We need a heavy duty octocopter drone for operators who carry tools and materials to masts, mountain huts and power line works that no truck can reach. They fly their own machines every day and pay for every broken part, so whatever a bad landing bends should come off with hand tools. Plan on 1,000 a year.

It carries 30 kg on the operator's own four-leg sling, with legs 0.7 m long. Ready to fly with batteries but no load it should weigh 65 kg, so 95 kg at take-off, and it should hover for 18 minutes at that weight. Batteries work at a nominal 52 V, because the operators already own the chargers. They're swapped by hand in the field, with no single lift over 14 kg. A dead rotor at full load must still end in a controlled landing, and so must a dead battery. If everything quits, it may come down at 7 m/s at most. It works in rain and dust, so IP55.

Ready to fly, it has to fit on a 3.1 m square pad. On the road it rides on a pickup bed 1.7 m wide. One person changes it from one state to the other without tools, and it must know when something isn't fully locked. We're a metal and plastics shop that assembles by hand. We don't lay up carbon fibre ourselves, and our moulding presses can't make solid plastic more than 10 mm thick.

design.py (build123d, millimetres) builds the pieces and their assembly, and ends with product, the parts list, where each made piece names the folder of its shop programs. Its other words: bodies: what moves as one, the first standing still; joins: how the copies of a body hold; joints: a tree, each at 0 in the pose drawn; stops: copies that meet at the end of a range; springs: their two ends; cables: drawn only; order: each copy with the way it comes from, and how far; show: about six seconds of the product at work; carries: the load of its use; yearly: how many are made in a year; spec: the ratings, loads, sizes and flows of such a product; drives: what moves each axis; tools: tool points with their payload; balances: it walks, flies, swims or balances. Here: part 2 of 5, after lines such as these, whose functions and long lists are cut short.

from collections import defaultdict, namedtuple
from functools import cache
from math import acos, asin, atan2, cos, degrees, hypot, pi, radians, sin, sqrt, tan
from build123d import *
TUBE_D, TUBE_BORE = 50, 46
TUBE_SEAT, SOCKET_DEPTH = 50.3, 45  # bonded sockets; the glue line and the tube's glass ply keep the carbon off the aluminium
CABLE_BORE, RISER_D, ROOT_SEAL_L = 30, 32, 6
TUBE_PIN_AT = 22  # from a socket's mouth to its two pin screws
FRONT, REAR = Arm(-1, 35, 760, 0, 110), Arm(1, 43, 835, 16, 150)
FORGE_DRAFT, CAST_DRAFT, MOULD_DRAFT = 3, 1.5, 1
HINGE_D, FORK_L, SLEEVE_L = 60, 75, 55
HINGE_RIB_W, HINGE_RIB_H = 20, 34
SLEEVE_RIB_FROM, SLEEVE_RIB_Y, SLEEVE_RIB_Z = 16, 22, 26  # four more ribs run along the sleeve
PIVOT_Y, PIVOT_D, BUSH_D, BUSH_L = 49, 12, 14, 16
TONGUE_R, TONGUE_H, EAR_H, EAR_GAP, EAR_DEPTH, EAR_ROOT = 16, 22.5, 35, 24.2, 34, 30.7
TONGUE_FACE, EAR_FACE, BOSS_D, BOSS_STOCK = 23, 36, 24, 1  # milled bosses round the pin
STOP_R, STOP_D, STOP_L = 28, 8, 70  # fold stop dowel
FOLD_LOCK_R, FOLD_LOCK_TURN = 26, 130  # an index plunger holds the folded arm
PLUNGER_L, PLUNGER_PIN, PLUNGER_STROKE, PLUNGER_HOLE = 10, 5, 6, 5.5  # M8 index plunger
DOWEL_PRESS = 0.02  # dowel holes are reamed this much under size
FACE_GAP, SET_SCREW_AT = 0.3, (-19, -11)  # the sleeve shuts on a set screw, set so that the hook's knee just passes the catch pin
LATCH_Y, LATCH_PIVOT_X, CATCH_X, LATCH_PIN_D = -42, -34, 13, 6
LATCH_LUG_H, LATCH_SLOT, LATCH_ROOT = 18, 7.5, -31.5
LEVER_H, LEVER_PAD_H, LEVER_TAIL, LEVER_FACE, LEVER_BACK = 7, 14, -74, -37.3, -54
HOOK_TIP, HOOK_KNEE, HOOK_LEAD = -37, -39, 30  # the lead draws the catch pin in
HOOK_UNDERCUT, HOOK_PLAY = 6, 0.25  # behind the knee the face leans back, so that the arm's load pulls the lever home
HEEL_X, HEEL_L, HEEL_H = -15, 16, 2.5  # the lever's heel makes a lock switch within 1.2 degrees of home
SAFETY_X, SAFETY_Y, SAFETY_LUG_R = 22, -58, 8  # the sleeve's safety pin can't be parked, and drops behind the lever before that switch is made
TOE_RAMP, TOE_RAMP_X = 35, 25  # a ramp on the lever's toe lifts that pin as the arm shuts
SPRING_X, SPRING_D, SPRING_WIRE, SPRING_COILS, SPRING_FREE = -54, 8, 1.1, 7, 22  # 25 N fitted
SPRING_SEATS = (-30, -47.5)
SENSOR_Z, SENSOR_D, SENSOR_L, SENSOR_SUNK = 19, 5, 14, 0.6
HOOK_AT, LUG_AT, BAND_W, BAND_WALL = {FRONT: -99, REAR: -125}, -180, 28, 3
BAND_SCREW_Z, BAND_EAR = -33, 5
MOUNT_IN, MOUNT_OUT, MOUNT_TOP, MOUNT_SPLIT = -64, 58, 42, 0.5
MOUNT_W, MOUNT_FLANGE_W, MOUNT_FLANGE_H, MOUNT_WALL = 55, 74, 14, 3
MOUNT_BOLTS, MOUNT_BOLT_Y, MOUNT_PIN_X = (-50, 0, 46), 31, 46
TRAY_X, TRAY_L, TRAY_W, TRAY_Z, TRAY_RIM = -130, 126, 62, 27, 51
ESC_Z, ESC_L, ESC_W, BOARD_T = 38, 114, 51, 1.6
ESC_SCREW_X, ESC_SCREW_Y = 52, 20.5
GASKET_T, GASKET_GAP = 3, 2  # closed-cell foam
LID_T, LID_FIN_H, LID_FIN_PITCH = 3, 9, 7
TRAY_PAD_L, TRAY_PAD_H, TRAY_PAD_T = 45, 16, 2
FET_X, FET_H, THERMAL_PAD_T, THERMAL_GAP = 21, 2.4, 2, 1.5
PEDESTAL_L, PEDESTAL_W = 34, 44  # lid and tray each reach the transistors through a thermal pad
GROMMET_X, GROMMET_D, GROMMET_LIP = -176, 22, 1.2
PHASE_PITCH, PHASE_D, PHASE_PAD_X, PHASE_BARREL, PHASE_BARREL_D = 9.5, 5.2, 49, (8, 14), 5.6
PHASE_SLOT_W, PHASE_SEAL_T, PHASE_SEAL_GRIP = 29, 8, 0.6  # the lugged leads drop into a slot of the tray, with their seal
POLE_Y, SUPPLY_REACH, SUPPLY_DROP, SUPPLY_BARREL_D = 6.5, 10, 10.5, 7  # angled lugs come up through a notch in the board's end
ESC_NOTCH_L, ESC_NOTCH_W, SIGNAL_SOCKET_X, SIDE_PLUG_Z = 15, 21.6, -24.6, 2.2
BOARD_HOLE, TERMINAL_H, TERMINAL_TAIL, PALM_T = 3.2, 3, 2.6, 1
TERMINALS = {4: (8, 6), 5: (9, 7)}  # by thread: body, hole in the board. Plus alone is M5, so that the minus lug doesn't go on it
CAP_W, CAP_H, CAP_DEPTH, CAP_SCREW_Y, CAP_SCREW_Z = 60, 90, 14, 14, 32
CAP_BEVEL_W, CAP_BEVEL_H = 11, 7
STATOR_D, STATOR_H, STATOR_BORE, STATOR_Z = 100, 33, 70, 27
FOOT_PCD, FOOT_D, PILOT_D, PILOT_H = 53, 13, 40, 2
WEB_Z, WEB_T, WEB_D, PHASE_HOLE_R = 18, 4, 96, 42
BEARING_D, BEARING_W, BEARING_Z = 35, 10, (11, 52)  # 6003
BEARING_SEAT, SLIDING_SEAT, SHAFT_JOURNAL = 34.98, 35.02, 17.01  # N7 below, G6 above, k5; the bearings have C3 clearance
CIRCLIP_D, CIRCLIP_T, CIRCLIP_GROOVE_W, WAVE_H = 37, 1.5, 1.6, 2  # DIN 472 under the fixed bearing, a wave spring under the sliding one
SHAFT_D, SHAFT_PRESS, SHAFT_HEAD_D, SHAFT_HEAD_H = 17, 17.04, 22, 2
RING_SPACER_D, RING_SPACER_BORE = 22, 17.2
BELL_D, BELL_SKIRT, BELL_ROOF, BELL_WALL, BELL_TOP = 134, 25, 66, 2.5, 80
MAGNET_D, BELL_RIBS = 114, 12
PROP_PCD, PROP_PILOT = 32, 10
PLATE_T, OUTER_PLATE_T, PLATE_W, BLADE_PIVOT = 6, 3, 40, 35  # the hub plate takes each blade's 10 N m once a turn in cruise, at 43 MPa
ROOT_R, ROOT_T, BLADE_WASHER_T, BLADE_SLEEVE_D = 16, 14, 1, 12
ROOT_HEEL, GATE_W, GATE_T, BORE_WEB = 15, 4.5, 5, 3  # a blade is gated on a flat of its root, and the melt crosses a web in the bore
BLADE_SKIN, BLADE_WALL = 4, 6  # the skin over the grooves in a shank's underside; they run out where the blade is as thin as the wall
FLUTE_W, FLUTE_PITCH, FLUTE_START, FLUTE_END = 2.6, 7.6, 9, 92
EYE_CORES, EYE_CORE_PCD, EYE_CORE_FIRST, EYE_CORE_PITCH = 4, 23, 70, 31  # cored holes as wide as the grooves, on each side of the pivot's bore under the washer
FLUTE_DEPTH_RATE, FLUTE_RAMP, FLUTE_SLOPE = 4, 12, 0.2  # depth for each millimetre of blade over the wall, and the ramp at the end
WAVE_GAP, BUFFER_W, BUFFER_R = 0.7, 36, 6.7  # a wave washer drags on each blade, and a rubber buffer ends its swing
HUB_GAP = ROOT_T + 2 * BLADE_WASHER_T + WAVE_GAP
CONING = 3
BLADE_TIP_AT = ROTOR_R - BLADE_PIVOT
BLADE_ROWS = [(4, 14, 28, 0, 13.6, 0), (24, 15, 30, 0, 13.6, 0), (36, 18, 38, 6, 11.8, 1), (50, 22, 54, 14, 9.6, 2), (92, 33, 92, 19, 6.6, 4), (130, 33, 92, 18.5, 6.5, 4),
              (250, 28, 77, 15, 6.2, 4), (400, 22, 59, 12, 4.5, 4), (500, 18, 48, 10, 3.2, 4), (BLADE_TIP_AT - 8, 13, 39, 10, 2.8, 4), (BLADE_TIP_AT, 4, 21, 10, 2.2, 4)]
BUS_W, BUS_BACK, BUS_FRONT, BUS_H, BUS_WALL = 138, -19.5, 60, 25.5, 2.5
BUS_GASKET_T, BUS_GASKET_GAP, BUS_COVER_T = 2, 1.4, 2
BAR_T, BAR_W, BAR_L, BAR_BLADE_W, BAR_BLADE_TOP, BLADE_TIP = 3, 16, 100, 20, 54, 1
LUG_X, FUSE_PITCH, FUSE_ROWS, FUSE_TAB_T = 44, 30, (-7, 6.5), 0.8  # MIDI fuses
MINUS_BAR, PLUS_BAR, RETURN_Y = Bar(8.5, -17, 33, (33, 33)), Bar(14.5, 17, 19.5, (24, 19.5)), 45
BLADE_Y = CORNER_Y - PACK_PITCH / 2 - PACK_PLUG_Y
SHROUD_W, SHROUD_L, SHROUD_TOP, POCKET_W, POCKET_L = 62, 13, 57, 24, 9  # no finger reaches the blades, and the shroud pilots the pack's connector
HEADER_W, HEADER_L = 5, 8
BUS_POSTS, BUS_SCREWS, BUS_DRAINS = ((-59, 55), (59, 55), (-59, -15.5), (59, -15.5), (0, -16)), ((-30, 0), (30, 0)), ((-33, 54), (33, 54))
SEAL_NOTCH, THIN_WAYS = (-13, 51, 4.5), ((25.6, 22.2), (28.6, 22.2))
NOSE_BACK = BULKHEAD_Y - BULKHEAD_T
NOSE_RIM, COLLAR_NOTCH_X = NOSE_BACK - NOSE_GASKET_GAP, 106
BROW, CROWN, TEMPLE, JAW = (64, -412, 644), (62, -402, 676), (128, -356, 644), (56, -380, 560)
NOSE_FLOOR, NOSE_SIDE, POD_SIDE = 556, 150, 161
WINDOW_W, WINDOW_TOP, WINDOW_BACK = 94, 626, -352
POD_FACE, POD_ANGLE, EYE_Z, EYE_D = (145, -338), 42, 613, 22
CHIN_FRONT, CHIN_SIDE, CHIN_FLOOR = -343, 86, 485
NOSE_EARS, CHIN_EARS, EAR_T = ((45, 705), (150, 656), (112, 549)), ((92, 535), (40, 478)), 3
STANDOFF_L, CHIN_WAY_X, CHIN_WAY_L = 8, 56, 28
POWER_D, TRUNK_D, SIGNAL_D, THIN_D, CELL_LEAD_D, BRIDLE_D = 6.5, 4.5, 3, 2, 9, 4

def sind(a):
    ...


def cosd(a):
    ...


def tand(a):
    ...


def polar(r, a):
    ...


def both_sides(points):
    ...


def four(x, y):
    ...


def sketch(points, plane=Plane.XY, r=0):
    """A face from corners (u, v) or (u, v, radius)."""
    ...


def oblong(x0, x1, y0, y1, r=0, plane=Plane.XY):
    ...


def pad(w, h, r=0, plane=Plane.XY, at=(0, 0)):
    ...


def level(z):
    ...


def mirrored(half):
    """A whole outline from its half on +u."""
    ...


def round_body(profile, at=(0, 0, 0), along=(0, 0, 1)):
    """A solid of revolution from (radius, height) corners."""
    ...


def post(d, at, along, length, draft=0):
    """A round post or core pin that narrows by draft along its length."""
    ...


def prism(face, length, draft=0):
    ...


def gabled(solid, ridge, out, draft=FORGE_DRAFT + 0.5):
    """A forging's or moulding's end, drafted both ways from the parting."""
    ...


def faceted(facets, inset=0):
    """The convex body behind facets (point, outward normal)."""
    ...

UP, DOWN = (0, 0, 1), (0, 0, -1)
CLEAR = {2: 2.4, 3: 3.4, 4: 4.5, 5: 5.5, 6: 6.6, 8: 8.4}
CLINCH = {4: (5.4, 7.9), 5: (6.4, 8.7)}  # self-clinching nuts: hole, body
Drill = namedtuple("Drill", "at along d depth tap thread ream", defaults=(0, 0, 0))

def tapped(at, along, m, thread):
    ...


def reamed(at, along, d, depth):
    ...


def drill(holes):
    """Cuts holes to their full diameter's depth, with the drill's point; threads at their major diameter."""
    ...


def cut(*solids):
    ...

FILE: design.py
# ======== Power distribution
LUG_T, LUG_BARREL, LUG_BARREL_D, BAR_BEND, INSERT_L = 2, (8, 19), 8, 3, 9.5
BAR_TOP = {bar: bar.z + BAR_T for bar in (MINUS_BAR, PLUS_BAR)}
FUSE_FEET, FUSE_POSTS = (both_sides([(x, y) for y in FUSE_ROWS]) for x in (LUG_X - FUSE_PITCH, LUG_X))
COVER_Z = BUS_H + BUS_GASKET_GAP
# the lugs of one side: row, underside of the tab, and whether the barrel stands up (1) or hangs down (-1)
Lug = namedtuple("Lug", "y z up")
FEED_LUGS = [Lug(y, BAR_TOP[PLUS_BAR] + FUSE_TAB_T, -1) for y in FUSE_ROWS]
RETURN_LUGS = [Lug(RETURN_Y, BAR_TOP[MINUS_BAR], -1), Lug(RETURN_Y, BAR_TOP[MINUS_BAR] + LUG_T, 1)]
LINK_LUGS = {PLUS_BAR: Lug(PLUS_BAR.link_y, BAR_TOP[PLUS_BAR], -1), MINUS_BAR: Lug(MINUS_BAR.link_y, BAR_TOP[MINUS_BAR], 1)}
LUGS = [*FEED_LUGS, *RETURN_LUGS, *LINK_LUGS.values()]


def barrel_z(lug):
    return lug.z + LUG_T / 2 + lug.up * (LUG_BARREL_D - LUG_T) / 2


def bar_screws(bar):
    return both_sides([bar.screw])


def bus_outline(inset=0, z=0):
    return oblong(inset - BUS_W / 2, BUS_W / 2 - inset, BUS_BACK + inset, BUS_FRONT - inset, 6 - inset, level(z))


def bus_body(inset):
    return prism(bus_outline(inset, BUS_H), inset - BUS_H, MOULD_DRAFT)


def seal_outline(plane, r=0):
    """A cable notch in the housing's side: u is y, v is z."""
    back, front, sill = SEAL_NOTCH
    return sketch([(back + 0.5, sill, 2), (front - 0.5, sill, 2), (front, BUS_H), (back, BUS_H)], plane, r)


def make_bus_housing():
    wall = BUS_WALL
    with BuildPart() as housing:
        add(bus_body(0))
        cut(bus_body(wall), *[prism(seal_outline(Plane.YZ.offset(s * BUS_W / 2 - 5)), 10) for s in (1, -1)])
        for bar in (MINUS_BAR, PLUS_BAR):
            for p in bar_screws(bar):
                add(post(7.4, (*p, wall), UP, bar.z - wall, MOULD_DRAFT))
                cut(post(2.3, (*p, bar.z), DOWN, bar.z - 1.4, 0.5))
            extrude(pad(BAR_BLADE_W - 2, 2, 0, level(wall), (bar.blade_x, BLADE_Y - BAR_T / 2 - BAR_BEND - 1.2)), bar.z - wall, taper=MOULD_DRAFT)  # takes the push of the pack's connector
        for p in FUSE_POSTS:
            add(post(11.4, (*p, wall), UP, BAR_TOP[PLUS_BAR] - wall, 0.5))
            cut(post(6, (*p, BAR_TOP[PLUS_BAR]), DOWN, BAR_TOP[PLUS_BAR] - wall, 0.6))
        for p in BUS_POSTS:
            add(post(6.6, (*p, wall), UP, COVER_Z - wall, 0.5))
            cut(post(2.3, (*p, COVER_Z), DOWN, 9, 0.5), post(3.6, (*p, 0), UP, COVER_Z - 11, 1))
        cut(*[post(CLEAR[5], (*p, -1), UP, 5) for p in BUS_SCREWS], *[post(3, (*p, -1), UP, 5) for p in BUS_DRAINS])
    return housing.part


BLADES = [(bar.blade_x, BLADE_Y) for bar in (MINUS_BAR, PLUS_BAR)]


def shroud_cores():
    """Pockets round the two blades and the data pins; z from the cover's underside."""
    top, floor = level(SHROUD_TOP - COVER_Z), BUS_COVER_T + COVER_Z - SHROUD_TOP
    return [*[prism(pad(POCKET_W, POCKET_L, 1, top, at), floor, 0.5) for at in BLADES], prism(pad(HEADER_W + 0.6, HEADER_L + 0.6, 0.5, top, (0, BLADE_Y)), floor, 0.5)]


def make_bus_cover():
    with BuildPart() as cover:
        extrude(bus_outline(), BUS_COVER_T)
        add(prism(pad(SHROUD_W + 0.5, SHROUD_L + 0.5, 2.5, level(BUS_COVER_T), (0, BLADE_Y)), SHROUD_TOP - COVER_Z - BUS_COVER_T, 0.5))
        chamfer(cover.edges().group_by(Axis.Z)[-1], 1)
        cut(*shroud_cores(), prism(pad(HEADER_W, HEADER_L, 0.3, level(-1), (0, BLADE_Y)), 6), *[post(CLEAR[3], (*p, -1), UP, 4) for p in BUS_POSTS])
        cut(*[prism(pad(BAR_BLADE_W + 0.6, BAR_T + 0.6, 0.3, level(-1), at), 4) for at in BLADES])
    return cover.part


def make_bus_gasket():
    """A foam sheet stuck under the cover; it seals the rim and closes round the blades."""
    with BuildPart() as gasket:
        with BuildSketch():
            add(bus_outline())
            with Locations(*BLADES):
                RectangleRounded(BAR_BLADE_W, BAR_T, 0.3, mode=Mode.SUBTRACT)
            with Locations((0, BLADE_Y)):
                Circle(2.2, mode=Mode.SUBTRACT)
            with Locations(*BUS_POSTS):
                Circle(2.7, mode=Mode.SUBTRACT)
        extrude(amount=BUS_GASKET_T)
    return gasket.part


SEAL_T = 4


def make_bus_seal():
    """Bonded into a cable notch. It is slit to each hole, so that a lugged wire lifts out"""
    with BuildPart() as seal:
        extrude(seal_outline(Plane.XY, 0.5), SEAL_T)
        cut(*[post(POWER_D, (lug.y, barrel_z(lug), 0), UP, SEAL_T) for lug in LUGS], *[post(THIN_D, (*p, 0), UP, SEAL_T) for p in THIN_WAYS])
    return seal.part


def bar_nuts(bar):
    return [*both_sides([(LUG_X, bar.link_y)]), *(FUSE_FEET if bar is PLUS_BAR else both_sides([(LUG_X, RETURN_Y)]))]


def bar_holes(bar):
    return [*[(CLEAR[3], p) for p in bar_screws(bar)], *[(CLINCH[5][0], p) for p in bar_nuts(bar)]]


def bar_outline(bar):
    """The plus bar has a plate for the four fuses, the minus bar a pad at each end for an arm's return wires."""
    end, y, edge = BAR_L / 2, bar.link_y, 5.7
    if bar is PLUS_BAR:
        plate = LUG_X - FUSE_PITCH + edge
        return sketch(mirrored([(plate, FUSE_ROWS[0] - edge + 0.4), (plate, y - edge), (end, y - edge), (end, y + edge)]), r=2)
    return sketch(mirrored([(end, y - edge), (end, RETURN_Y + edge), (LUG_X - edge, RETURN_Y + edge), (LUG_X - edge, y - edge + BAR_W)]), r=2)


def blade_tip(bar):
    """The blade's end, seen from the pack's side, with its corners cut."""
    half, top = BAR_BLADE_W / 2, BAR_BLADE_TOP - bar.z
    return [(bar.blade_x + half, top - 2 * BLADE_TIP), (bar.blade_x + half - 2 * BLADE_TIP, top), (bar.blade_x - half + 2 * BLADE_TIP, top), (bar.blade_x - half, top - 2 * BLADE_TIP)]


def bus_bar(bar):
    """A copper bar whose tongue is bent up into the pack's connector; the tip is bevelled on all four sides."""
    face, top, tip = BLADE_Y - BAR_T / 2, BAR_BLADE_TOP - bar.z, BLADE_TIP
    with BuildPart() as copper:
        extrude(bar_outline(bar), BAR_T)
        end = [(face + BAR_T, top - tip), (face + BAR_T - tip, top), (face + tip, top), (face, top - tip)]
        side = [(bar.link_y, 0), (face + BAR_T, 0, BAR_BEND + BAR_T), *end, (face, BAR_T, BAR_BEND), (bar.link_y, BAR_T)]
        extrude(sketch(side, Plane.YZ.offset(bar.blade_x)), BAR_BLADE_W / 2, both=True)
        for low, high in (blade_tip(bar)[:2], blade_tip(bar)[:1:-1]):
            cut(prism(sketch([low, high, (low[0], top)], upright(BLADE_Y + BAR_T)), 2 * BAR_T))
        cut(*[post(d, (*p, -1), UP, 5) for d, p in bar_holes(bar)])
    return copper.part


def make_plus_bar():
    return bus_bar(PLUS_BAR)


def make_minus_bar():
    return bus_bar(MINUS_BAR)


# ======== Arm hinge and latch

def stop_at(arm):
    """The dowel that the tongue's flank meets at the end of the fold."""
    x, y = polar(STOP_R, arm.fold + degrees(asin((TONGUE_R + STOP_D / 2) / STOP_R)))
    return x, PIVOT_Y + y


def fold_lock_at(turned=0):
    """The plunger in the fork's ear; or, turned back by an arm's fold, the hole in the tongue that it drops into."""
    x, y = polar(FOLD_LOCK_R, FOLD_LOCK_TURN - turned)
    return x, PIVOT_Y + y


def forged(plan, half_height):
    return [prism(sketch(plan), s * half_height, FORGE_DRAFT) for s in (1, -1)]


def hinge_barrel(x0, x1):
    """The round body and its ribs, with stock on both ends."""
    r, rib = HINGE_D / 2, HINGE_RIB_W / 2 + HINGE_RIB_H * tand(FORGE_DRAFT)
    barrel = round_body([(0, x0 - 4), (r - 5, x0 - 4), (r, x0 + 1), (r, x1 - 1), (r - 5, x1 + 4), (0, x1 + 4)], along=(1, 0, 0))
    return [gabled(gabled(barrel, (x0 - 3, 0, 0), (-1, 0, 0)), (x1 + 3, 0, 0), (1, 0, 0)),
            *forged([(x0 + 3, -rib, 6), (x1 - 3, -rib, 6), (x1 - 3, rib, 6), (x0 + 3, rib, 6)], HINGE_RIB_H)]


def hinge_bore(mouth, face):
    """Both ends faced, the tube's socket and the cable way."""
    seat, length, r = TUBE_SEAT / 2, abs(mouth - face), HINGE_D / 2 + 0.5
    profile = [(0, -5), (r, -5), (r, 0), (seat + 0.5, 0), (seat, 0.5), (seat, SOCKET_DEPTH), (CABLE_BORE / 2, SOCKET_DEPTH), (CABLE_BORE / 2, length), (r, length), (r, length + 5), (0, length + 5)]
    return round_body(profile, (mouth, 0, 0), (face - mouth, 0, 0))


LATCH_MOUTH = SAFETY_Y - SAFETY_LUG_R - 6


def latch_slot(x0, x1):
    return prism(oblong(LATCH_MOUTH, LATCH_ROOT, -LATCH_SLOT, LATCH_SLOT, 5, Plane.YZ.offset(x0)), x1 - x0)


def tube_pin_holes(x):
    return [tapped((x, 0, s * HINGE_RIB_H), (0, 0, -s), 5, 12) for s in (1, -1)]


def latch_pin_hole(x):
    return reamed((x, LATCH_Y, LATCH_LUG_H), DOWN, LATCH_PIN_D - DOWEL_PRESS, 2 * LATCH_LUG_H + 2)


def plunger_thread(at, top, bottom):
    return Drill((*at, top), DOWN, 6.8, top - bottom + 4.5, 8, top - bottom + 2.5)


def pin_bosses(face):
    return [post(BOSS_D + 2 * face * tand(FORGE_DRAFT), (0, PIVOT_Y, 0), (0, 0, s), face + BOSS_STOCK, FORGE_DRAFT) for s in (1, -1)]


def boss_facing(face):
    return [prism(pad(BOSS_D + 2, BOSS_D + 2, 0, level(s * face), (0, PIVOT_Y)), s * 2 * BOSS_STOCK) for s in (1, -1)]


SLEEVE_HOLES = [reamed((0, PIVOT_Y, TONGUE_FACE), DOWN, BUSH_D, 2 * TONGUE_FACE + 2), latch_pin_hole(CATCH_X), *tube_pin_holes(SLEEVE_L - TUBE_PIN_AT),
                *[Drill((*fold_lock_at(arm.fold), TONGUE_H), DOWN, PLUNGER_HOLE, PLUNGER_STROKE) for arm in (FRONT, REAR)],
                plunger_thread((SAFETY_X, SAFETY_Y), LATCH_LUG_H, LATCH_SLOT)]
SPRING_BOSS_Y, FORK_SLOT_L, SLEEVE_SLOT_L = -33, 46, 40
FORK_HOLES = [reamed((0, PIVOT_Y, EAR_FACE), DOWN, PIVOT_D, 2 * EAR_FACE + 2), latch_pin_hole(LATCH_PIVOT_X), *tube_pin_holes(TUBE_PIN_AT - FORK_L),
              *[reamed((*stop_at(arm), EAR_H), DOWN, STOP_D - DOWEL_PRESS, 2 * EAR_H + 2) for arm in (FRONT, REAR)],
              plunger_thread(fold_lock_at(), EAR_H, EAR_GAP),
              Drill((SPRING_X, SPRING_BOSS_Y, 0), (0, 1, 0), SPRING_D + 0.5, SPRING_SEATS[0] - SPRING_BOSS_Y),
              Drill((HEEL_X, LATCH_ROOT, 0), (0, 1, 0), SENSOR_D + 0.1, 2 - LATCH_ROOT - CABLE_BORE / 2),
              Drill((0, 0, SENSOR_Z), (-1, 0, 0), SENSOR_D + 0.1, FORK_L - SOCKET_DEPTH + 1), tapped((0, *SET_SCREW_AT), (-1, 0, 0), 6, 15)]


@cache
def sleeve_forging():
    flank, inner, r = PIVOT_Y + TONGUE_R, PIVOT_Y - TONGUE_R, SAFETY_LUG_R
    with BuildPart() as forging:
        add(hinge_barrel(0, SLEEVE_L))
        add(forged([(x, s * SLEEVE_RIB_Y, 3) for x, s in ((SLEEVE_RIB_FROM, -1), (SLEEVE_L - 3, -1), (SLEEVE_L - 3, 1), (SLEEVE_RIB_FROM, 1))], SLEEVE_RIB_Z))
        add(forged([(-TONGUE_R, flank, TONGUE_R - 0.1), (-TONGUE_R, inner, TONGUE_R - 0.1), (3, inner), (3, 15), (50, 15), (50, 27, 4), (29, flank, 8)], TONGUE_H))
        add(pin_bosses(TONGUE_FACE))
        add(forged([(3, -15), (3, -51, 8), (SAFETY_X - r / 2, SAFETY_Y - r, r), (SAFETY_X + r, SAFETY_Y - r, r), (36, -27, 3), (36, -15)], LATCH_LUG_H))
    return forging.part


def make_hinge_sleeve():
    with BuildPart() as sleeve:
        add(sleeve_forging())
        cut(hinge_bore(SLEEVE_L, FACE_GAP), latch_slot(0, SLEEVE_SLOT_L), *boss_facing(TONGUE_FACE))
        drill(SLEEVE_HOLES)
    return sleeve.part


@cache
def fork_forging():
    r = TONGUE_R + 0.5
    with BuildPart() as forging:
        add(hinge_barrel(-FORK_L, 0))
        add(forged([(-3, 8), (-3, PIVOT_Y - r), (r, PIVOT_Y - r, r - 0.1), (r, PIVOT_Y + r - 2, r - 2), (-16, 82, 10), (-40, 64, 9), (-40, 34, 4), (-54, 8)], EAR_H))
        add(pin_bosses(EAR_FACE))
        add(forged([(-3, -15), (-3, -52, 8), (-44, -52, 8), (-44, SPRING_BOSS_Y, 2), (-61, SPRING_BOSS_Y, 3), (-64, -15)], LATCH_LUG_H))
    return forging.part

def make_hinge_fork():
    with BuildPart() as fork:
        add(fork_forging())
        cut(hinge_bore(-FORK_L, 0), latch_slot(-FORK_SLOT_L, 0), *boss_facing(EAR_FACE))
        cut(prism(oblong(EAR_ROOT, 100, -EAR_GAP, EAR_GAP, 6, Plane.YZ.offset(-EAR_DEPTH)), 60))
        drill(FORK_HOLES)
    return fork.part


PIN_HEAD_D, PIN_HEAD_H, PIN_THREAD, PIN_PLAY = 18, 4, 13, 0.03
PIN_GRIP, PIN_RELIEF = 2 * EAR_FACE + 0.2, (6.3, 2)


def make_hinge_pin():
    """Origin under the head; washer and locknut seat on the shoulder, and leave the ears free."""
    r, grip, head, neck = (PIVOT_D - PIN_PLAY) / 2, PIN_GRIP, PIN_HEAD_D / 2, PIN_RELIEF[0] / 2
    with BuildPart() as pin:
        add(round_body([(0, PIN_HEAD_H), (head - 1, PIN_HEAD_H), (head, PIN_HEAD_H - 1), (head, 0), (r, 0), (r, 0.4 - grip), (r - 0.4, -grip), (neck, -grip),
                        (neck, -grip - PIN_RELIEF[1]), (4, -grip - PIN_RELIEF[1]), (4, 1 - grip - PIN_THREAD), (3, -grip - PIN_THREAD), (0, -grip - PIN_THREAD)]))
    return pin.part


THROAT_X, THROAT_R, HOOK_ROOF = CATCH_X - 7, 2.5, LATCH_Y - LATCH_PIN_D / 2 - 0.5
LEVER_HOLES = [reamed((LATCH_PIVOT_X, LATCH_Y, LEVER_H), DOWN, LATCH_PIN_D + 0.1, 2 * LEVER_H + 2),
               Drill((SPRING_X, LEVER_FACE, 0), (0, -1, 0), SPRING_D + 0.5, LEVER_FACE - SPRING_SEATS[1])]
LATCH_SWING = 9.7


def hook_face(y):
    """Where the hook's inner face lies at y."""
    return CATCH_X + LATCH_PIN_D / 2 / cosd(HOOK_UNDERCUT) + HOOK_PLAY - (min(y, HOOK_KNEE) - LATCH_Y) * tand(HOOK_UNDERCUT) + max(y - HOOK_KNEE, 0) * tand(HOOK_LEAD)


def throat():
    mouth = HOOK_TIP + 6
    return [(THROAT_X, mouth), (THROAT_X, HOOK_ROOF, THROAT_R), (hook_face(HOOK_ROOF), HOOK_ROOF, THROAT_R), (hook_face(HOOK_KNEE), HOOK_KNEE), (hook_face(mouth), mouth)]


@cache
def lever_forging():
    back, x, hook, heel = LEVER_BACK, LATCH_PIVOT_X, hook_face(LATCH_Y) - 1.5, HEEL_L / 2
    with BuildPart() as forging:
        add(forged([(-52, LEVER_FACE), (x - 10, LEVER_FACE, 4), (x - 5, LATCH_Y + 7, 4), (-2, LATCH_Y + 7, 2), (2, HOOK_ROOF + 1.4, 2), (hook, HOOK_ROOF + 1.4, 1), (hook, HOOK_TIP, 1),
                    (hook + 6, HOOK_TIP, 2), (hook + 20, back + 6, 1.5), (hook + 16, back, 2), (-52, back + 2)], LEVER_H))
        split(bisect_by=Plane((TOE_RAMP_X, 0, LEVER_H), z_dir=(sind(TOE_RAMP), 0, cosd(TOE_RAMP))), keep=Keep.BOTTOM)
        add(forged([(HEEL_X - heel - 2, LATCH_Y), (HEEL_X - heel, LATCH_ROOT + 1, 1.5), (HEEL_X + heel, LATCH_ROOT + 1, 1.5), (HEEL_X + heel + 2, LATCH_Y)], HEEL_H))
        add(forged([(-48, LEVER_FACE, 2), (LEVER_TAIL, LEVER_FACE, 2), (LEVER_TAIL, back + 9, 2), (-60, back + 1, 5), (-48, back + 1, 2)], LEVER_PAD_H))
    return forging.part


def make_latch_lever():
    """In the fork's coordinates: the hook's back ramp lets the sleeve's catch pin in, and its lead draws that pin behind the knee; the heel then lies on the floor of the fork's slot."""
    with BuildPart() as lever:
        add(lever_forging())
        extrude(sketch(throat()), LEVER_H + 1, both=True, mode=Mode.SUBTRACT)
        extrude(pad(2 * HEEL_L, 4, at=(HEEL_X, LATCH_ROOT + 2)), LEVER_H, both=True, mode=Mode.SUBTRACT)
        drill(LEVER_HOLES)
    return lever.part


def make_latch_spring():
    with BuildPart() as spring:
        with BuildSketch():
            Circle(SPRING_D / 2)
            Circle(SPRING_D / 2 - SPRING_WIRE, mode=Mode.SUBTRACT)
        extrude(amount=SPRING_SEATS[0] - SPRING_SEATS[1])
    return spring.part


HORN = [(-13, 26), (-13, 44, 22), (12, 65, 26), (42, 65, 4.5), (42, 54, 4.5), (21, 50, 12), (10, 37, 8), (13, 26)]
KNOB = [(-13, 26), (-11, 43, 8), (11, 43, 8), (13, 26)]


def band_core():
    """The bore and the slit of a stub band."""
    return [post(TUBE_D, (-BAND_W, 0, 0), (1, 0, 0), 2 * BAND_W), prism(oblong(-1, 1, -45, -20, 0, Plane.YZ.offset(-BAND_W)), 2 * BAND_W)]


def stub_band(crest):
    """A slit band round the stub, x along it, with an I-section crest on top."""
    half, r = BAND_W / 2, TUBE_D / 2 + BAND_WALL
    outline = sketch(crest, Plane.XZ)
    web = Face(outline.outer_wire().offset_2d(-3))
    with BuildPart() as band:
        add(round_body([(0, -half - 0.5), (r - 1.5, -half), (r, 1.5 - half), (r, half - 1.5), (r - 1.5, half), (0, half + 0.5)], along=(1, 0, 0)))
        for s in (1, -1):
            add(prism(outline, s * 9, MOULD_DRAFT))
            add(prism(oblong(-10, 10, BAND_SCREW_Z - 6, -23, 5, Plane.XZ), s * BAND_EAR, 2))
            cut(prism(web.moved(Pos(0, -s * 9, 0)), -s * 7.5 * web.normal_at().dot(Vector(0, -1, 0)), MOULD_DRAFT))
        cut(*band_core(), post(CLEAR[4], (0, -10, BAND_SCREW_Z), (0, 1, 0), 20))
    return band.part


def make_strap_hook():
    return stub_band(HORN)


def make_strap_lug():
    return stub_band(KNOB)


# ======== Motor mount and speed controller
FEET = [polar(FOOT_PCD / 2, 45 + 90 * k) for k in range(4)]
ESC_SCREWS = four(ESC_SCREW_X, ESC_SCREW_Y)
MOUNT_ROOF = MOUNT_TOP - 1
MOUNT_STOCK = 0.6
MOUNT_TOP_HOLES = [*[tapped((*p, MOUNT_TOP), DOWN, 6, 13) for p in FEET], tapped((MOUNT_PIN_X, 0, MOUNT_ROOF), DOWN, 5, 20),
                   *[tapped((TRAY_X + x, y, ESC_Z), DOWN, 3, 7.5) for x, y in ESC_SCREWS]]
MOUNT_END_X = MOUNT_OUT - (CAP_SCREW_Z - MOUNT_FLANGE_H) * tand(CAST_DRAFT) - 1
MOUNT_SIDE_HOLES = [*[tapped((x, -MOUNT_BOLT_Y, MOUNT_SPLIT), UP, 4, 15) for x in MOUNT_BOLTS], *[Drill((x, MOUNT_BOLT_Y, MOUNT_SPLIT), UP, CLEAR[4], 14.5) for x in MOUNT_BOLTS],
                    *[tapped((MOUNT_END_X, s * CAP_SCREW_Y, CAP_SCREW_Z), (-1, 0, 0), 3, 7) for s in (1, -1)]]
TERMINAL_TOP = ESC_Z + BOARD_T + TERMINAL_H
PHASE_Z, PHASE_SEAL_X = TERMINAL_TOP + PHASE_BARREL_D / 2, TRAY_X + (TRAY_L - 7) / 2


def phase_slot(plane):
    """Through the tray's end wall: u is y, v is z."""
    return sketch(mirrored([(PHASE_SLOT_W / 2, MOUNT_ROOF, 1.5), (PHASE_SLOT_W / 2 + (TRAY_RIM - MOUNT_ROOF) * tand(4), TRAY_RIM)]), plane)


def under_tray():
    """The room below the controller's tray, down to the split."""
    return prism(sketch([(-250, -9), (MOUNT_IN - 1.05, -9), (TRAY_X + TRAY_L / 2, TRAY_Z), (-250, TRAY_Z)], Plane.XZ.offset(-90)), 180)


FLOOR_RISE = ESC_Z - THERMAL_GAP - TRAY_Z - MOUNT_WALL


def floor_core():
    return prism(pad(PEDESTAL_L - 5, PEDESTAL_W - 5, 2, level(TRAY_Z), (TRAY_X + FET_X, 0)), FLOOR_RISE, 3)


def mount_rooms():
    wall, split = MOUNT_WALL, level(MOUNT_SPLIT)
    bays = [(MOUNT_IN + 1, -21), (-16.5, 16.5), (21, MOUNT_OUT - 4.5)]  # saddles stand between them
    half, flange, stations = MOUNT_W / 2 - wall, MOUNT_FLANGE_W / 2 - wall, (MOUNT_IN - 3.5, *MOUNT_BOLTS, MOUNT_OUT + 2.5)
    return [*[prism(oblong(a, b, -half, half, 3, split), MOUNT_ROOF - wall - MOUNT_SPLIT, CAST_DRAFT) for a, b in bays],
            *[prism(oblong(a + 5, b - 5, s * (half + 3), s * flange, 1.5, split), MOUNT_FLANGE_H - wall - MOUNT_SPLIT, 3) for a, b in zip(stations, stations[1:]) for s in (1, -1)]]


def mount_pin_core():
    return post(3.7, (MOUNT_PIN_X, 0, MOUNT_ROOF), DOWN, MOUNT_ROOF - TUBE_D / 2 + 0.1, CAST_DRAFT)


def trough():
    return post(TUBE_D, (MOUNT_IN - 3, 0, 0), (1, 0, 0), MOUNT_OUT - MOUNT_IN + 6)


@cache
def mount_casting():
    wall, back = MOUNT_WALL, MOUNT_IN - 5
    rooms = mount_rooms()
    with BuildPart() as casting:
        extrude(oblong(back, MOUNT_OUT, -MOUNT_FLANGE_W / 2, MOUNT_FLANGE_W / 2, 3, level(MOUNT_SPLIT)), MOUNT_FLANGE_H - MOUNT_SPLIT, taper=CAST_DRAFT)
        extrude(oblong(back, MOUNT_OUT - 1, -MOUNT_W / 2, MOUNT_W / 2, 3, level(MOUNT_FLANGE_H)), MOUNT_ROOF - MOUNT_FLANGE_H, taper=CAST_DRAFT)
        extrude(pad(64, MOUNT_W - 3, 6, level(MOUNT_ROOF)), MOUNT_TOP + MOUNT_STOCK - MOUNT_ROOF, taper=5)
        cut(under_tray(), *rooms)
        extrude(pad(TRAY_L, TRAY_W, 6, level(TRAY_Z), (TRAY_X, 0)), TRAY_RIM - TRAY_Z, taper=MOULD_DRAFT)
        extrude(pad(TRAY_PAD_L, TRAY_W + 2 * TRAY_PAD_T, 1.5, level(TRAY_Z), (TRAY_X, 0)), TRAY_PAD_H, taper=CAST_DRAFT)
        cut(prism(pad(TRAY_L - 7, TRAY_W - 7, 3, level(TRAY_RIM), (TRAY_X, 0)), TRAY_Z + wall - TRAY_RIM, CAST_DRAFT))
        extrude(pad(PEDESTAL_L + 1, PEDESTAL_W + 1, 4, level(TRAY_Z + wall), (TRAY_X + FET_X, 0)), FLOOR_RISE, taper=3)  # up to the board under the transistors
        cut(floor_core(), prism(phase_slot(Plane.YZ.offset(PHASE_SEAL_X - 1)), PHASE_SEAL_T))
        for x, y in ESC_SCREWS:
            add(post(7, (TRAY_X + x, y, TRAY_Z + wall), UP, ESC_Z - TRAY_Z - wall, 2))
        for x, y in FEET:
            add(post(11.5, (x, y, MOUNT_ROOF - 1), DOWN, 18, CAST_DRAFT))
            cut(post(4.4, (x, y, MOUNT_TOP + 1), DOWN, 15, CAST_DRAFT))
        add(post(9, (MOUNT_PIN_X, 0, MOUNT_ROOF - 1), DOWN, 18, CAST_DRAFT))
        cut(mount_pin_core())
        for x, y in [(x, s * MOUNT_BOLT_Y) for x in MOUNT_BOLTS for s in (1, -1)]:
            cut(post(3, (x, y, MOUNT_FLANGE_H), DOWN, 14, 1))
        cut(trough(), post(PILOT_D - 1, (0, 0, MOUNT_TOP + 1), DOWN, 6, 2), post(GROMMET_D, (GROMMET_X, 0, TRAY_Z + wall), DOWN, wall))
    return casting.part


def make_motor_mount():
    """One of two like halves that clamp the tube; each carries a motor and its controller."""
    with BuildPart() as mount:
        add(mount_casting())
        cut(prism(pad(70, 70, 0, level(MOUNT_TOP)), 2), post(PILOT_D, (0, 0, MOUNT_TOP), DOWN, PILOT_H + 1))
        drill(MOUNT_TOP_HOLES + MOUNT_SIDE_HOLES)
    return mount.part


LID_Z = TRAY_RIM + GASKET_GAP
LID_DROP = LID_Z - ESC_Z - BOARD_T
PEDESTAL = LID_DROP - FET_H - THERMAL_GAP


def lid_cores():
    return [post(CLEAR[3] + 0.6, (*p, LID_T), DOWN, LID_T + LID_DROP, 1) for p in ESC_SCREWS]


def make_controller_lid():
    """A finned lid whose posts hold the board down; z = 0 lies on the gasket."""
    with BuildPart() as lid:
        extrude(pad(TRAY_L - 1, TRAY_W - 1, 6), LID_T, taper=2)
        add(prism(pad(PEDESTAL_L, PEDESTAL_W, 4, at=(FET_X, 0)), -PEDESTAL, 3))  # down to the transistors
        cut(prism(pad(PEDESTAL_L - 6, PEDESTAL_W - 6, 2, level(LID_T), (FET_X, 0)), -PEDESTAL, 3))
        for k in range(-4, 5):
            length = TRAY_L - (8 if abs(k) < 3 else 36)
            if abs(k) < 4:
                extrude(pad(length, 2.4, 1.1, level(LID_T), (0, k * LID_FIN_PITCH)), LID_FIN_H, taper=2)
            if abs(k) < 3:
                extrude(pad(30, 3, 0, level(LID_T - PEDESTAL), (FET_X, k * LID_FIN_PITCH)), PEDESTAL, taper=1.8)
        for s in (1, -1):
            extrude(pad(TRAY_L - 8, 2.4, 1.1, level(LID_T), (0, s * 4 * LID_FIN_PITCH)), LID_FIN_H, taper=2)
        for p in ESC_SCREWS:
            add(post(7.6, (*p, 0), DOWN, LID_DROP, CAST_DRAFT))
        cut(*lid_cores())
    return lid.part


def make_controller_gasket():
    with BuildPart() as gasket:
        with BuildSketch():
            RectangleRounded(TRAY_L - 0.8, TRAY_W - 0.8, 6)
            RectangleRounded(TRAY_L - 7, TRAY_W - 7, 3, mode=Mode.SUBTRACT)
        extrude(amount=GASKET_T)
    return gasket.part


def make_phase_seal():
    """Slit to each hole, and bonded into the tray's slot; the lid's gasket lies on it"""
    with BuildPart() as seal:
        extrude(phase_slot(Plane.XY), PHASE_SEAL_T)
        cut(*[post(PHASE_D - PHASE_SEAL_GRIP, (y, PHASE_Z, 0), UP, PHASE_SEAL_T) for _, y in PHASE_PADS])
    return seal.part


def bare_board(outline, screws, terminals=()):
    with BuildPart() as board:
        with BuildSketch():
            add(outline)
            for d, at in [*[(BOARD_HOLE, p) for p in screws], *[(TERMINALS[m][1], p) for m, p in terminals]]:
                with Locations(at):
                    Circle(d / 2, mode=Mode.SUBTRACT)
        extrude(amount=BOARD_T)
    return board.part


SUPPLY_PADS = [(GROMMET_X - TRAY_X + SUPPLY_REACH, pole * POLE_Y) for pole in (1, -1)]
PHASE_PADS = [(PHASE_PAD_X, k * PHASE_PITCH) for k in (1, 0, -1)]
ESC_TERMINALS = [(5, SUPPLY_PADS[0]), *[(4, p) for p in (SUPPLY_PADS[1], *PHASE_PADS)]]


def controller_outline():
    x, y, notch = ESC_L / 2, ESC_W / 2, ESC_NOTCH_W / 2
    half = [(x, y, 3), (-x, y, 3), (-x, notch, 2), (ESC_NOTCH_L - x, notch, 2)]
    return sketch([*half, *[(u, -v, r) for u, v, r in half[::-1]]])


def make_controller_board():
    return bare_board(controller_outline(), ESC_SCREWS, ESC_TERMINALS)


CAP_SCREWS = four(CAP_SCREW_Y, CAP_SCREW_Z)
CAP_SEAT = MOUNT_END_X - MOUNT_OUT


def cap_body(inset):
    skirt = CAP_DEPTH - CAP_BEVEL_H - inset / 2
    steps = ((0, inset), (skirt, inset + skirt * tand(4)), (CAP_DEPTH - inset, CAP_BEVEL_W + inset / 3))
    return Solid.make_loft([pad(CAP_W - 2 * back, CAP_H - 2 * back, max(10 - back, 2), level(z)).outer_wire() for z, back in steps], ruled=True)


def cap_wells():
    return [post(7, (*p, CAP_DEPTH), DOWN, CAP_DEPTH - CAP_SEAT - 2.2, MOULD_DRAFT) for p in CAP_SCREWS]


def make_tip_cap():
    """Closes the arm's end; z outward from the mount's flange."""
    with BuildPart() as cap:
        add(cap_body(0))
        cut(cap_body(2))
        add([post(10.6, (*p, CAP_DEPTH - 1), DOWN, CAP_DEPTH - CAP_SEAT, MOULD_DRAFT) & cap_body(1).fuse(prism(pad(CAP_W, CAP_H), -CAP_DEPTH)) for p in CAP_SCREWS])
        for s in (1, -1):  # the posts lie on the mounts' drafted ends
            cut(prism(pad(50, 14, 0, Plane((0, s * CAP_SCREW_Z, CAP_SEAT), (1, 0, 0), (0, s * sind(CAST_DRAFT), cosd(CAST_DRAFT)))), -2))
        cut(*cap_wells(), *[post(CLEAR[3], (*p, 2), DOWN, 5) for p in CAP_SCREWS])
    return cap.part


# ======== Motor
BASE_TOP = BEARING_Z[1] + BEARING_W
WEB_TOP, STATOR_TOP = WEB_Z + WEB_T, STATOR_Z + STATOR_H
STATOR_SEAT = STATOR_BORE - 0.06  # bonded
SPRING_SHELF = BEARING_Z[1] - WAVE_H
BASE_WAIST = (BEARING_Z[0] + BEARING_W + SPRING_SHELF) / 2
BASE_HOLES = [Drill((*p, 0), UP, CLEAR[6], WEB_TOP + 1) for p in FEET]


def base_cores():
    """Screw holes and vents; the phase leads use the vent at -x."""
    vent = prism(pad(7.5, 24, 3.5, level(WEB_TOP), (PHASE_HOLE_R, 0)), -WEB_T, 3)
    return [*[post(5.6, (*p, WEB_TOP), DOWN, WEB_TOP + 0.5, 1) for p in FEET], *[post(8, (*polar(FOOT_PCD / 2, 90 * k), WEB_TOP), DOWN, WEB_T, 3) for k in range(4)],
            *[vent.rotate(Axis.Z, 60 * k) for k in range(6)]]


@cache
def base_casting():
    """Bearing tube, stator ring and four feet on a vented web."""
    bore, ring, lean = BEARING_D / 2, STATOR_BORE / 2, tand(MOULD_DRAFT)
    with BuildPart() as casting:
        add(round_body([(bore - 0.4, -PILOT_H - 0.5), (PILOT_D / 2 + 0.4, -PILOT_H - 0.5), (PILOT_D / 2 + 0.9, WEB_Z), (WEB_D / 2 + 0.4, WEB_Z), (WEB_D / 2 + 0.6, WEB_TOP), (ring + 2.2, WEB_TOP), (ring + 2, STATOR_Z + 0.5), (ring + 1, STATOR_Z + 0.5),
                        (ring + 0.4, STATOR_TOP), (ring - 2.2, STATOR_TOP), (ring - 2.2 - 38 * lean, WEB_TOP), (bore + 3.4, WEB_TOP), (bore + 2.7, BASE_TOP + 0.5), (bore - 0.4, BASE_TOP + 0.5),
                        (bore - 0.65, SPRING_SHELF + 0.5), (bore - 1.7, SPRING_SHELF + 0.5), (bore - 2, BASE_WAIST), (bore - 1.7, BEARING_Z[0] + BEARING_W - 0.5), (bore - 0.8, BEARING_Z[0] + BEARING_W - 0.5)]))
        half = FOOT_D / 2 + 0.3
        foot = prism(sketch([(bore + 1.5, -half), (FOOT_PCD / 2 + half, -half, half - 0.1), (FOOT_PCD / 2 + half, half, half - 0.1), (bore + 1.5, half)], level(WEB_Z + 1)), -WEB_Z - 1.5, CAST_DRAFT)
        add([foot.rotate(Axis.Z, 45 + 90 * k) for k in range(4)])
        cut(*base_cores())
    return casting.part


def make_motor_base():
    bore, slide, seat, low = BEARING_SEAT / 2, SLIDING_SEAT / 2, STATOR_SEAT / 2, BEARING_Z[0] + BEARING_W
    with BuildPart() as base:
        add(base_casting())
        cut(round_body([(0, -9), (40, -9), (40, 0), (PILOT_D / 2 - 0.03, 0), (PILOT_D / 2 - 0.03, -PILOT_H), (bore + 0.5, -PILOT_H), (bore, 0.5 - PILOT_H), (bore, low), (0, low)]))
        cut(post(CIRCLIP_D, (0, 0, BEARING_Z[0]), DOWN, CIRCLIP_GROOVE_W))
        cut(round_body([(0, 70), (0, SPRING_SHELF), (slide, SPRING_SHELF), (slide, BASE_TOP - 0.5), (slide + 0.5, BASE_TOP), (25, BASE_TOP), (25, STATOR_TOP), (seat - 0.5, STATOR_TOP), (seat, STATOR_TOP - 0.5), (seat, STATOR_Z), (40, STATOR_Z), (40, 70)]))
        cut(round_body([(WEB_D / 2, WEB_Z - 1), (55, WEB_Z - 1), (55, WEB_TOP + 1), (WEB_D / 2, WEB_TOP + 1)]))
        drill(BASE_HOLES)
    return base.part


PROP_SCREWS = [polar(PROP_PCD / 2, 45 + 90 * k) for k in range(4)]
BELL_HOLES = [tapped((*p, BELL_TOP), DOWN, 5, 10) for p in PROP_SCREWS]
BELL_ROOF_TOP, MAGNET_TOP = BELL_ROOF + 3, STATOR_TOP + 1.5
SPOKE_W, WINDOW_R = 7, (21.2, 54)
KEEL_W, KEEL_H, KEEL_DRAFT = 5.5, 3, 6  # a keel under each spoke holds the magnet ring square against its own pull
KEEL_WAIST_H, KEEL_WAIST_R, KEEL_RAMP = 1.2, (37, 49), 4  # it is shallower over the windings


@cache
def bell_casting():
    """Rim, spoked roof and hub; the ribs inside carry the magnet ring and pump air."""
    r, wall, shaft = BELL_D / 2, BELL_WALL, SHAFT_D / 2
    with BuildPart() as casting:
        add(round_body([(r, BELL_SKIRT), (r - 0.7, BELL_ROOF_TOP - 3, 3), (r - 6, BELL_ROOF_TOP, 3), (14.2, BELL_ROOF_TOP, 1), (13.8, BELL_TOP + 0.5), (shaft - 0.5, BELL_TOP + 0.5), (shaft - 0.9, BASE_TOP - 0.5),
                        (shaft + 2.6, BASE_TOP - 0.5), (shaft + 2.9, BELL_ROOF), (r - 6.5, BELL_ROOF, 1.5), (r - wall - 0.8, BELL_ROOF - 2, 1.5), (r - wall, BELL_SKIRT)]))
        for k in range(BELL_RIBS):
            rib = prism(oblong(MAGNET_D / 2 - 1.2, r - 1.6, -2.1, 2.1, 0, level(BELL_ROOF - 0.5)), BELL_SKIRT + 1.5 - BELL_ROOF, MOULD_DRAFT)
            add([rib.rotate(Axis.Z, 360 * k / BELL_RIBS), prism(oblong(MAGNET_D / 2 - 1.2, r - 5, -2.1, 2.1, 0, level(BELL_ROOF - 0.5)), 1).rotate(Axis.Z, 360 * k / BELL_RIBS)])
        for p in PROP_SCREWS:
            add(post(9.6, (*p, BELL_ROOF_TOP - 1), UP, BELL_TOP + 1.5 - BELL_ROOF_TOP, 2))
            cut(post(3.7, (*p, BELL_TOP + 0.5), DOWN, 11, CAST_DRAFT))
        with BuildSketch(level(BELL_ROOF_TOP)) as windows:
            Circle(WINDOW_R[1])
            Circle(WINDOW_R[0], mode=Mode.SUBTRACT)
            Rectangle(BELL_D, SPOKE_W, mode=Mode.SUBTRACT)
            Rectangle(SPOKE_W, BELL_D, mode=Mode.SUBTRACT)
            fillet(windows.vertices(), 3)
        extrude(amount=BELL_ROOF - BELL_ROOF_TOP, mode=Mode.SUBTRACT)
        keel = prism(oblong(shaft + 1, MAGNET_D / 2, -KEEL_W / 2, KEEL_W / 2, 0, level(BELL_ROOF)), -KEEL_H, KEEL_DRAFT)
        add([keel.rotate(Axis.Z, 90 * k) for k in range(4)])
        (inner, outer), foot, waist = KEEL_WAIST_R, BELL_ROOF - KEEL_H, BELL_ROOF - KEEL_WAIST_H
        cut(round_body([(inner - KEEL_RAMP, foot), (inner, waist, 4), (outer, waist, 4), (outer + KEEL_RAMP, foot)]))
    return casting.part


def make_motor_bell():
    """Balanced to G 6.3 with its magnets and shaft, by epoxy between the ribs"""
    shaft, head = SHAFT_D / 2, SHAFT_HEAD_D / 2 + 0.2
    with BuildPart() as bell:
        add(bell_casting())
        cut(round_body([(0, 0), (MAGNET_D / 2 + 0.03, 0), (MAGNET_D / 2 + 0.03, MAGNET_TOP), (20, MAGNET_TOP), (20, BASE_TOP), (shaft, BASE_TOP), (shaft, BELL_TOP - SHAFT_HEAD_H), (head, BELL_TOP - SHAFT_HEAD_H), (head, BELL_TOP), (25, BELL_TOP), (25, 90), (0, 90)]))
        drill(BELL_HOLES)
    return bell.part


SHAFT_FOOT, SHAFT_TOP, SHAFT_THREAD = BEARING_Z[0] + 0.5, BELL_TOP + PLATE_T - 0.5, 17
SHAFT_HOLE = tapped((0, 0, SHAFT_FOOT), UP, 8, SHAFT_THREAD)


def shaft_profile(stock=0):
    r, press, head, pilot = SHAFT_JOURNAL / 2 + stock, SHAFT_PRESS / 2 + stock, SHAFT_HEAD_D / 2, PROP_PILOT / 2 - 0.05
    under = BELL_TOP - SHAFT_HEAD_H
    return [(r - 0.5, SHAFT_FOOT), (r, SHAFT_FOOT + 0.5), (r, BASE_TOP + 0.5), (press, BASE_TOP + 1), (press, under), (head, under), (head, BELL_TOP - 0.1), (pilot, BELL_TOP - 0.1), (pilot, SHAFT_TOP - 0.5), (pilot - 0.5, SHAFT_TOP)]


def make_motor_shaft():
    with BuildPart() as shaft:
        add(round_body([(0, SHAFT_FOOT), *shaft_profile(), (0, SHAFT_TOP)]))
        drill([SHAFT_HOLE])
    return shaft.part


def bushing(outside, bore, length):
    with BuildPart() as sleeve:
        with BuildSketch():
            Circle(outside / 2)
            Circle(bore / 2, mode=Mode.SUBTRACT)
        extrude(amount=length)
    return sleeve.part


RING_SPACER_L = BEARING_Z[1] - BEARING_Z[0] - BEARING_W


def make_bearing_spacer():
    """Carries the end screw's clamp from one inner ring to the other, past the balls."""
    return bushing(RING_SPACER_D, RING_SPACER_BORE, RING_SPACER_L)


# ======== Propeller

def clamp_plate_outline():
    end, half = BLADE_PIVOT + ROOT_R + 2, PLATE_W / 2
    return mirrored([(18, -half, 20), (end, -13, 11), (end, 13, 11), (18, half, 20)])


def clamp_plate_holes(screw_hole):
    return [(PROP_PILOT, (0, 0)), *[(CLEAR[8], (s * BLADE_PIVOT, 0)) for s in (1, -1)], *[(screw_hole, p) for p in PROP_SCREWS]]


def clamp_plate(thickness, screw_hole):
    with BuildPart() as plate:
        with BuildSketch():
            add(sketch(clamp_plate_outline()))
            for d, at in clamp_plate_holes(screw_hole):
                with Locations(at):
                    Circle(d / 2, mode=Mode.SUBTRACT)
        extrude(amount=thickness)
    return plate.part


DRIVER_HOLE = 9.5  # lets the hub's screws through the outer plate


def make_hub_plate():
    return clamp_plate(PLATE_T, CLEAR[5])


def make_outer_plate():
    return clamp_plate(OUTER_PLATE_T, DRIVER_HOLE)


def make_pivot_sleeve():
    return bushing(BLADE_SLEEVE_D, CLEAR[8], HUB_GAP)


def make_blade_buffer():
    """Lies between the plates, round the heads of the hub's screws"""
    with BuildPart() as buffer:
        with BuildSketch():
            RectangleRounded(BUFFER_W, BUFFER_W, BUFFER_R)
            with Locations(*PROP_SCREWS):
                Circle(DRIVER_HOLE / 2, mode=Mode.SUBTRACT)
            Circle(PROP_PILOT, mode=Mode.SUBTRACT)
        extrude(amount=HUB_GAP)
    return buffer.part


def blade_row(x):
    """Sizes at a station, on curves that pass through the rows and never overshoot them."""
    rows = BLADE_ROWS
    rates = [[(v - u) / (b[0] - a[0]) for u, v in zip(a, b)] for a, b in zip(rows, rows[1:])]
    slopes = [rates[0], *([2 * p * q / (p + q) if p * q > 0 else 0 for p, q in zip(a, b)] for a, b in zip(rates, rates[1:])), rates[-1]]
    k = max(i for i in range(len(rows) - 1) if rows[i][0] <= x)
    h = rows[k + 1][0] - rows[k][0]
    t = (x - rows[k][0]) / h
    return [(1 + 2 * t) * (1 - t) ** 2 * a + t * (1 - t) ** 2 * h * p + t * t * (3 - 2 * t) * b + t * t * (t - 1) * h * q for a, b, p, q in zip(rows[k], rows[k + 1], slopes[k], slopes[k + 1])]


BLADE_STATIONS = [4, 14, 24, 36, 50, 64, 78, 92, 110, 130, *range(150, 501, 25), *[BLADE_TIP_AT - s for s in (15, 8, 3, 0)]]


def aerofoil(x, turn, hand):
    """The point of the section at x that lies turn degrees round from the leading edge, over the back."""
    _, lead, chord, pitch, thick, camber = blade_row(x)
    u = (1 - cosd(turn)) / 2
    y = lead - u * chord
    taper = 1 + 0.14 * camber * (1 - 2 * u)  # an ellipse at the root, a wing further out
    rise = max(x - 24, 0) * tand(CONING) + y * tand(pitch) + camber / 100 * chord * (4 * u * (1 - u) - 0.7)
    return Vector(x, hand * y, rise + thick / 2 * sind(turn) * taper / (1 + 0.03 * camber))


BLADE_BORE = Drill((0, 0, ROOT_T / 2), DOWN, BLADE_SLEEVE_D + 0.2, ROOT_T + 1)


def flute_floor(x, y):
    """The height of a groove's floor: one skin under the blade's back, until the groove runs out of the underside."""
    _, lead, chord, pitch, thick, _ = blade_row(x := max(x, BLADE_STATIONS[1]))
    turn = degrees(acos(max(-1, min(1, 1 - 2 * (lead - y) / chord))))
    back, belly = aerofoil(x, turn, 1).Z, aerofoil(x, -turn, 1).Z
    depth, ramp = FLUTE_DEPTH_RATE * (thick * cosd(pitch) - BLADE_WALL), max(x - FLUTE_END + FLUTE_RAMP, 0) * FLUTE_SLOPE
    return min(back - BLADE_SKIN, belly + depth - ramp)


FLUTE_SIDE = [(FLUTE_W / 2, 0, 1.2), (FLUTE_W / 2 + ROOT_T * tand(MOULD_DRAFT), -ROOT_T)]  # from the floor to the mouth


def flute(lane, start, hand):
    """A round-floored groove along the blade."""
    y = lane * FLUTE_PITCH
    stations = [Plane((x, hand * y, flute_floor(x, y)), (0, 1, 0), (1, 0, 0)) for x in range(start, FLUTE_END + 6, 6)]
    return Solid.make_loft([sketch(mirrored(FLUTE_SIDE), station).outer_wire() for station in stations])


def shank_flutes(hand):
    """They lie along the pull of the blade. The middle three begin under the washer, so that none ends where the shank is bent most; the two in the eye's flanks begin round."""
    nose = Solid.revolve(sketch([(0, 0), *FLUTE_SIDE, (0, -ROOT_T)], Plane.YZ), 180, Axis.Z)
    noses = [Pos(FLUTE_START, hand * y, flute_floor(FLUTE_START, y)) * nose for y in (FLUTE_PITCH, -FLUTE_PITCH)]
    return [*[flute(lane, FLUTE_START, hand) for lane in (0, 1, -1)], *[flute(lane, 26, hand) for lane in (2, -2)], *noses]

def eye_cores():
    """Round-ended holes thin the root's eye and leave it one ring, which carries the pull and the flapping moment as a whole."""
    pin = Pos(EYE_CORE_PCD / 2, 0, ROOT_T / 2 - BLADE_SKIN) * round_body([(0, 0), *FLUTE_SIDE, (0, -ROOT_T)])
    return [Rot(0, 0, s * (EYE_CORE_FIRST + k * EYE_CORE_PITCH)) * pin for s in (1, -1) for k in range(EYE_CORES)]


@cache
def blade_moulding(hand):
    """hand 1 turns anticlockwise, seen from above. Cruise bends the shank by 20 MPa once a turn, and flutter begins at 3000 rpm or above."""
    turns = range(0, 360, 20)
    sections = [Face(Wire([Edge.make_spline([aerofoil(x, 90 + a, hand) for a in turns], periodic=True, parameters=list(range(len(turns) + 1)))])) for x in BLADE_STATIONS]
    half = ROOT_T / 2
    with BuildPart() as wing:
        loft(sections)
        add(gabled(round_body([(0, -half), (ROOT_R - 0.2, -half), (ROOT_R, 0), (ROOT_R - 0.2, half), (0, half)]), (-ROOT_HEEL, 0, 0), (-1, 0, 0), MOULD_DRAFT))
        cut(*[post(BLADE_SLEEVE_D - 0.4, (0, 0, s * (half + 1)), (0, 0, -s), half + 1 - BORE_WEB / 2, MOULD_DRAFT) for s in (1, -1)])
        cut(*shank_flutes(hand), *eye_cores())
    return wing.part


def blade(hand):
    """Paired to 0.2 g. The web in the pivot's bore is drilled out, so that no weld line lies in the shank."""
    with BuildPart() as wing:
        add(blade_moulding(hand))
        drill([BLADE_BORE])
    return wing.part


def make_blade_anticlockwise():
    return blade(1)


def make_blade_clockwise():
    return blade(-1)


# ======== Nose
AFT, AHEAD = (0, 1, 0), (0, -1, 0)


def upright(y):
    """A sketch plane across the nose: u is x, v is z, and it faces ahead."""
    return Plane.XZ.offset(-y)


def facet(a, b, c):
    normal = (Vector(b) - Vector(a)).cross(Vector(c) - Vector(a)).normalized()
    return a, tuple(normal if normal.Y < 0 else -normal)


def paired(facets):
    return [*facets, *[((-p[0], *p[1:]), (-n[0], *n[1:])) for p, n in facets if abs(n[0]) > 1e-6]]


CHEEK = facet(BROW, TEMPLE, JAW)
NOSE_FACETS = paired([CHEEK, facet(BROW, TEMPLE, CROWN), (BROW, (0, BROW[2] - CROWN[2], CROWN[1] - BROW[1])), (BROW, (0, JAW[2] - BROW[2], BROW[1] - JAW[1])),
                      (CROWN, (0, -sind(10), cosd(10))), ((TEMPLE[0] + 3, TEMPLE[1] + 4, TEMPLE[2] + 2), (0.78, -0.2, 0.6)),
                      ((NOSE_SIDE, NOSE_BACK, 0), (cosd(2), -sind(2), 0)), ((0, NOSE_BACK, NOSE_FLOOR), (0, -sind(1.5), -cosd(1.5)))])
POD_NORMAL = Vector(sind(POD_ANGLE), -cosd(POD_ANGLE), 0)
CHIN_FACETS = paired([((0, CHIN_FRONT, 0), AHEAD), ((0, NOSE_BACK, NOSE_FLOOR - 0.5), (0, -sind(1), cosd(1))), ((CHIN_SIDE, NOSE_BACK, 0), (cosd(6), -sind(6), 0)),
                      ((67, CHIN_FRONT, 0), (0.8, -0.6, 0)), ((0, NOSE_BACK, CHIN_FLOOR), (0, -sind(4), -cosd(4))), ((0, CHIN_FRONT, 504), (0, -0.7, -0.7)), ((62, NOSE_BACK, CHIN_FLOOR), (0.7, -0.1, -0.7))])


def pod_facets(side):
    facets = [((*POD_FACE, 0), tuple(POD_NORMAL)), ((POD_SIDE, NOSE_BACK, 0), (cosd(1.5), -sind(1.5), 0)), ((124, NOSE_BACK, 0), (-cosd(2), -sind(2), 0)), ((0, POD_FACE[1] - 11, 0), AHEAD),
              ((0, NOSE_BACK, 648), (0, -sind(8), cosd(8))), ((0, NOSE_BACK, NOSE_FLOOR + 3), (0, -sind(4), -cosd(4)))]
    return [((side * p[0], *p[1:]), (side * n[0], *n[1:])) for p, n in facets]


def shell_body(facets, inset, radius, rim=NOSE_RIM):
    body = faceted([*facets, ((0, NOSE_BACK + inset + 20, 0), AFT)], inset)
    if not inset:
        body = body.fillet(radius, [e for e in body.edges() if e.center().Y < NOSE_BACK + 19])
    return body.split(upright(rim), Keep.TOP)


def radar_recess(grow):
    top, half = WINDOW_TOP + grow + 2, WINDOW_W / 2 + grow + 2
    return prism(oblong(-half, half, 520, top, 6 + grow, upright(BROW[1] - 1)), BROW[1] - 1 - WINDOW_BACK - grow, 2)


def on_cheek(side, x, z):
    """A frame on a cheek's face: x level, z outward."""
    p, n = Vector(CHEEK[0]), Vector(CHEEK[1])
    y = p.Y - (n.X * (x - p.X) + n.Z * (z - p.Z)) / n.Y
    n = Vector(side * n.X, n.Y, n.Z)
    return Plane((side * x, y, z), Vector(UP).cross(n), n)


def on_pod(side):
    n = Vector(side * POD_NORMAL.X, POD_NORMAL.Y, 0)
    return Plane((side * POD_FACE[0], POD_FACE[1], EYE_Z), Vector(UP).cross(n), n)


def seen_from_ahead(plane, corners, y):
    return sketch([((q := plane.from_local_coords(p)).X, q.Z) for p in corners], upright(y), 3)


def ears(places, rim):
    return [prism(pad(15, 15, 7, upright(rim), p), EAR_T) for p in both_sides(places)]


def chin_notch_outline(back, plane=Plane.XY):
    """v = 0 lies on the bulkhead."""
    return sketch([(-14, back), (-13, -CHIN_WAY_L, 4), (13, -CHIN_WAY_L, 4), (14, back)], plane)


def chin_notch(rim):
    """The cable way through the nose's floor and the chin's roof."""
    return prism(chin_notch_outline(rim - NOSE_BACK, Plane((CHIN_WAY_X, NOSE_BACK, NOSE_FLOOR - 6))), 12)


def ear_holes(places, rim):
    return [post(CLEAR[4], (x, rim - EAR_T - 0.1, z), AFT, EAR_T + 2) for x, z in both_sides(places)]
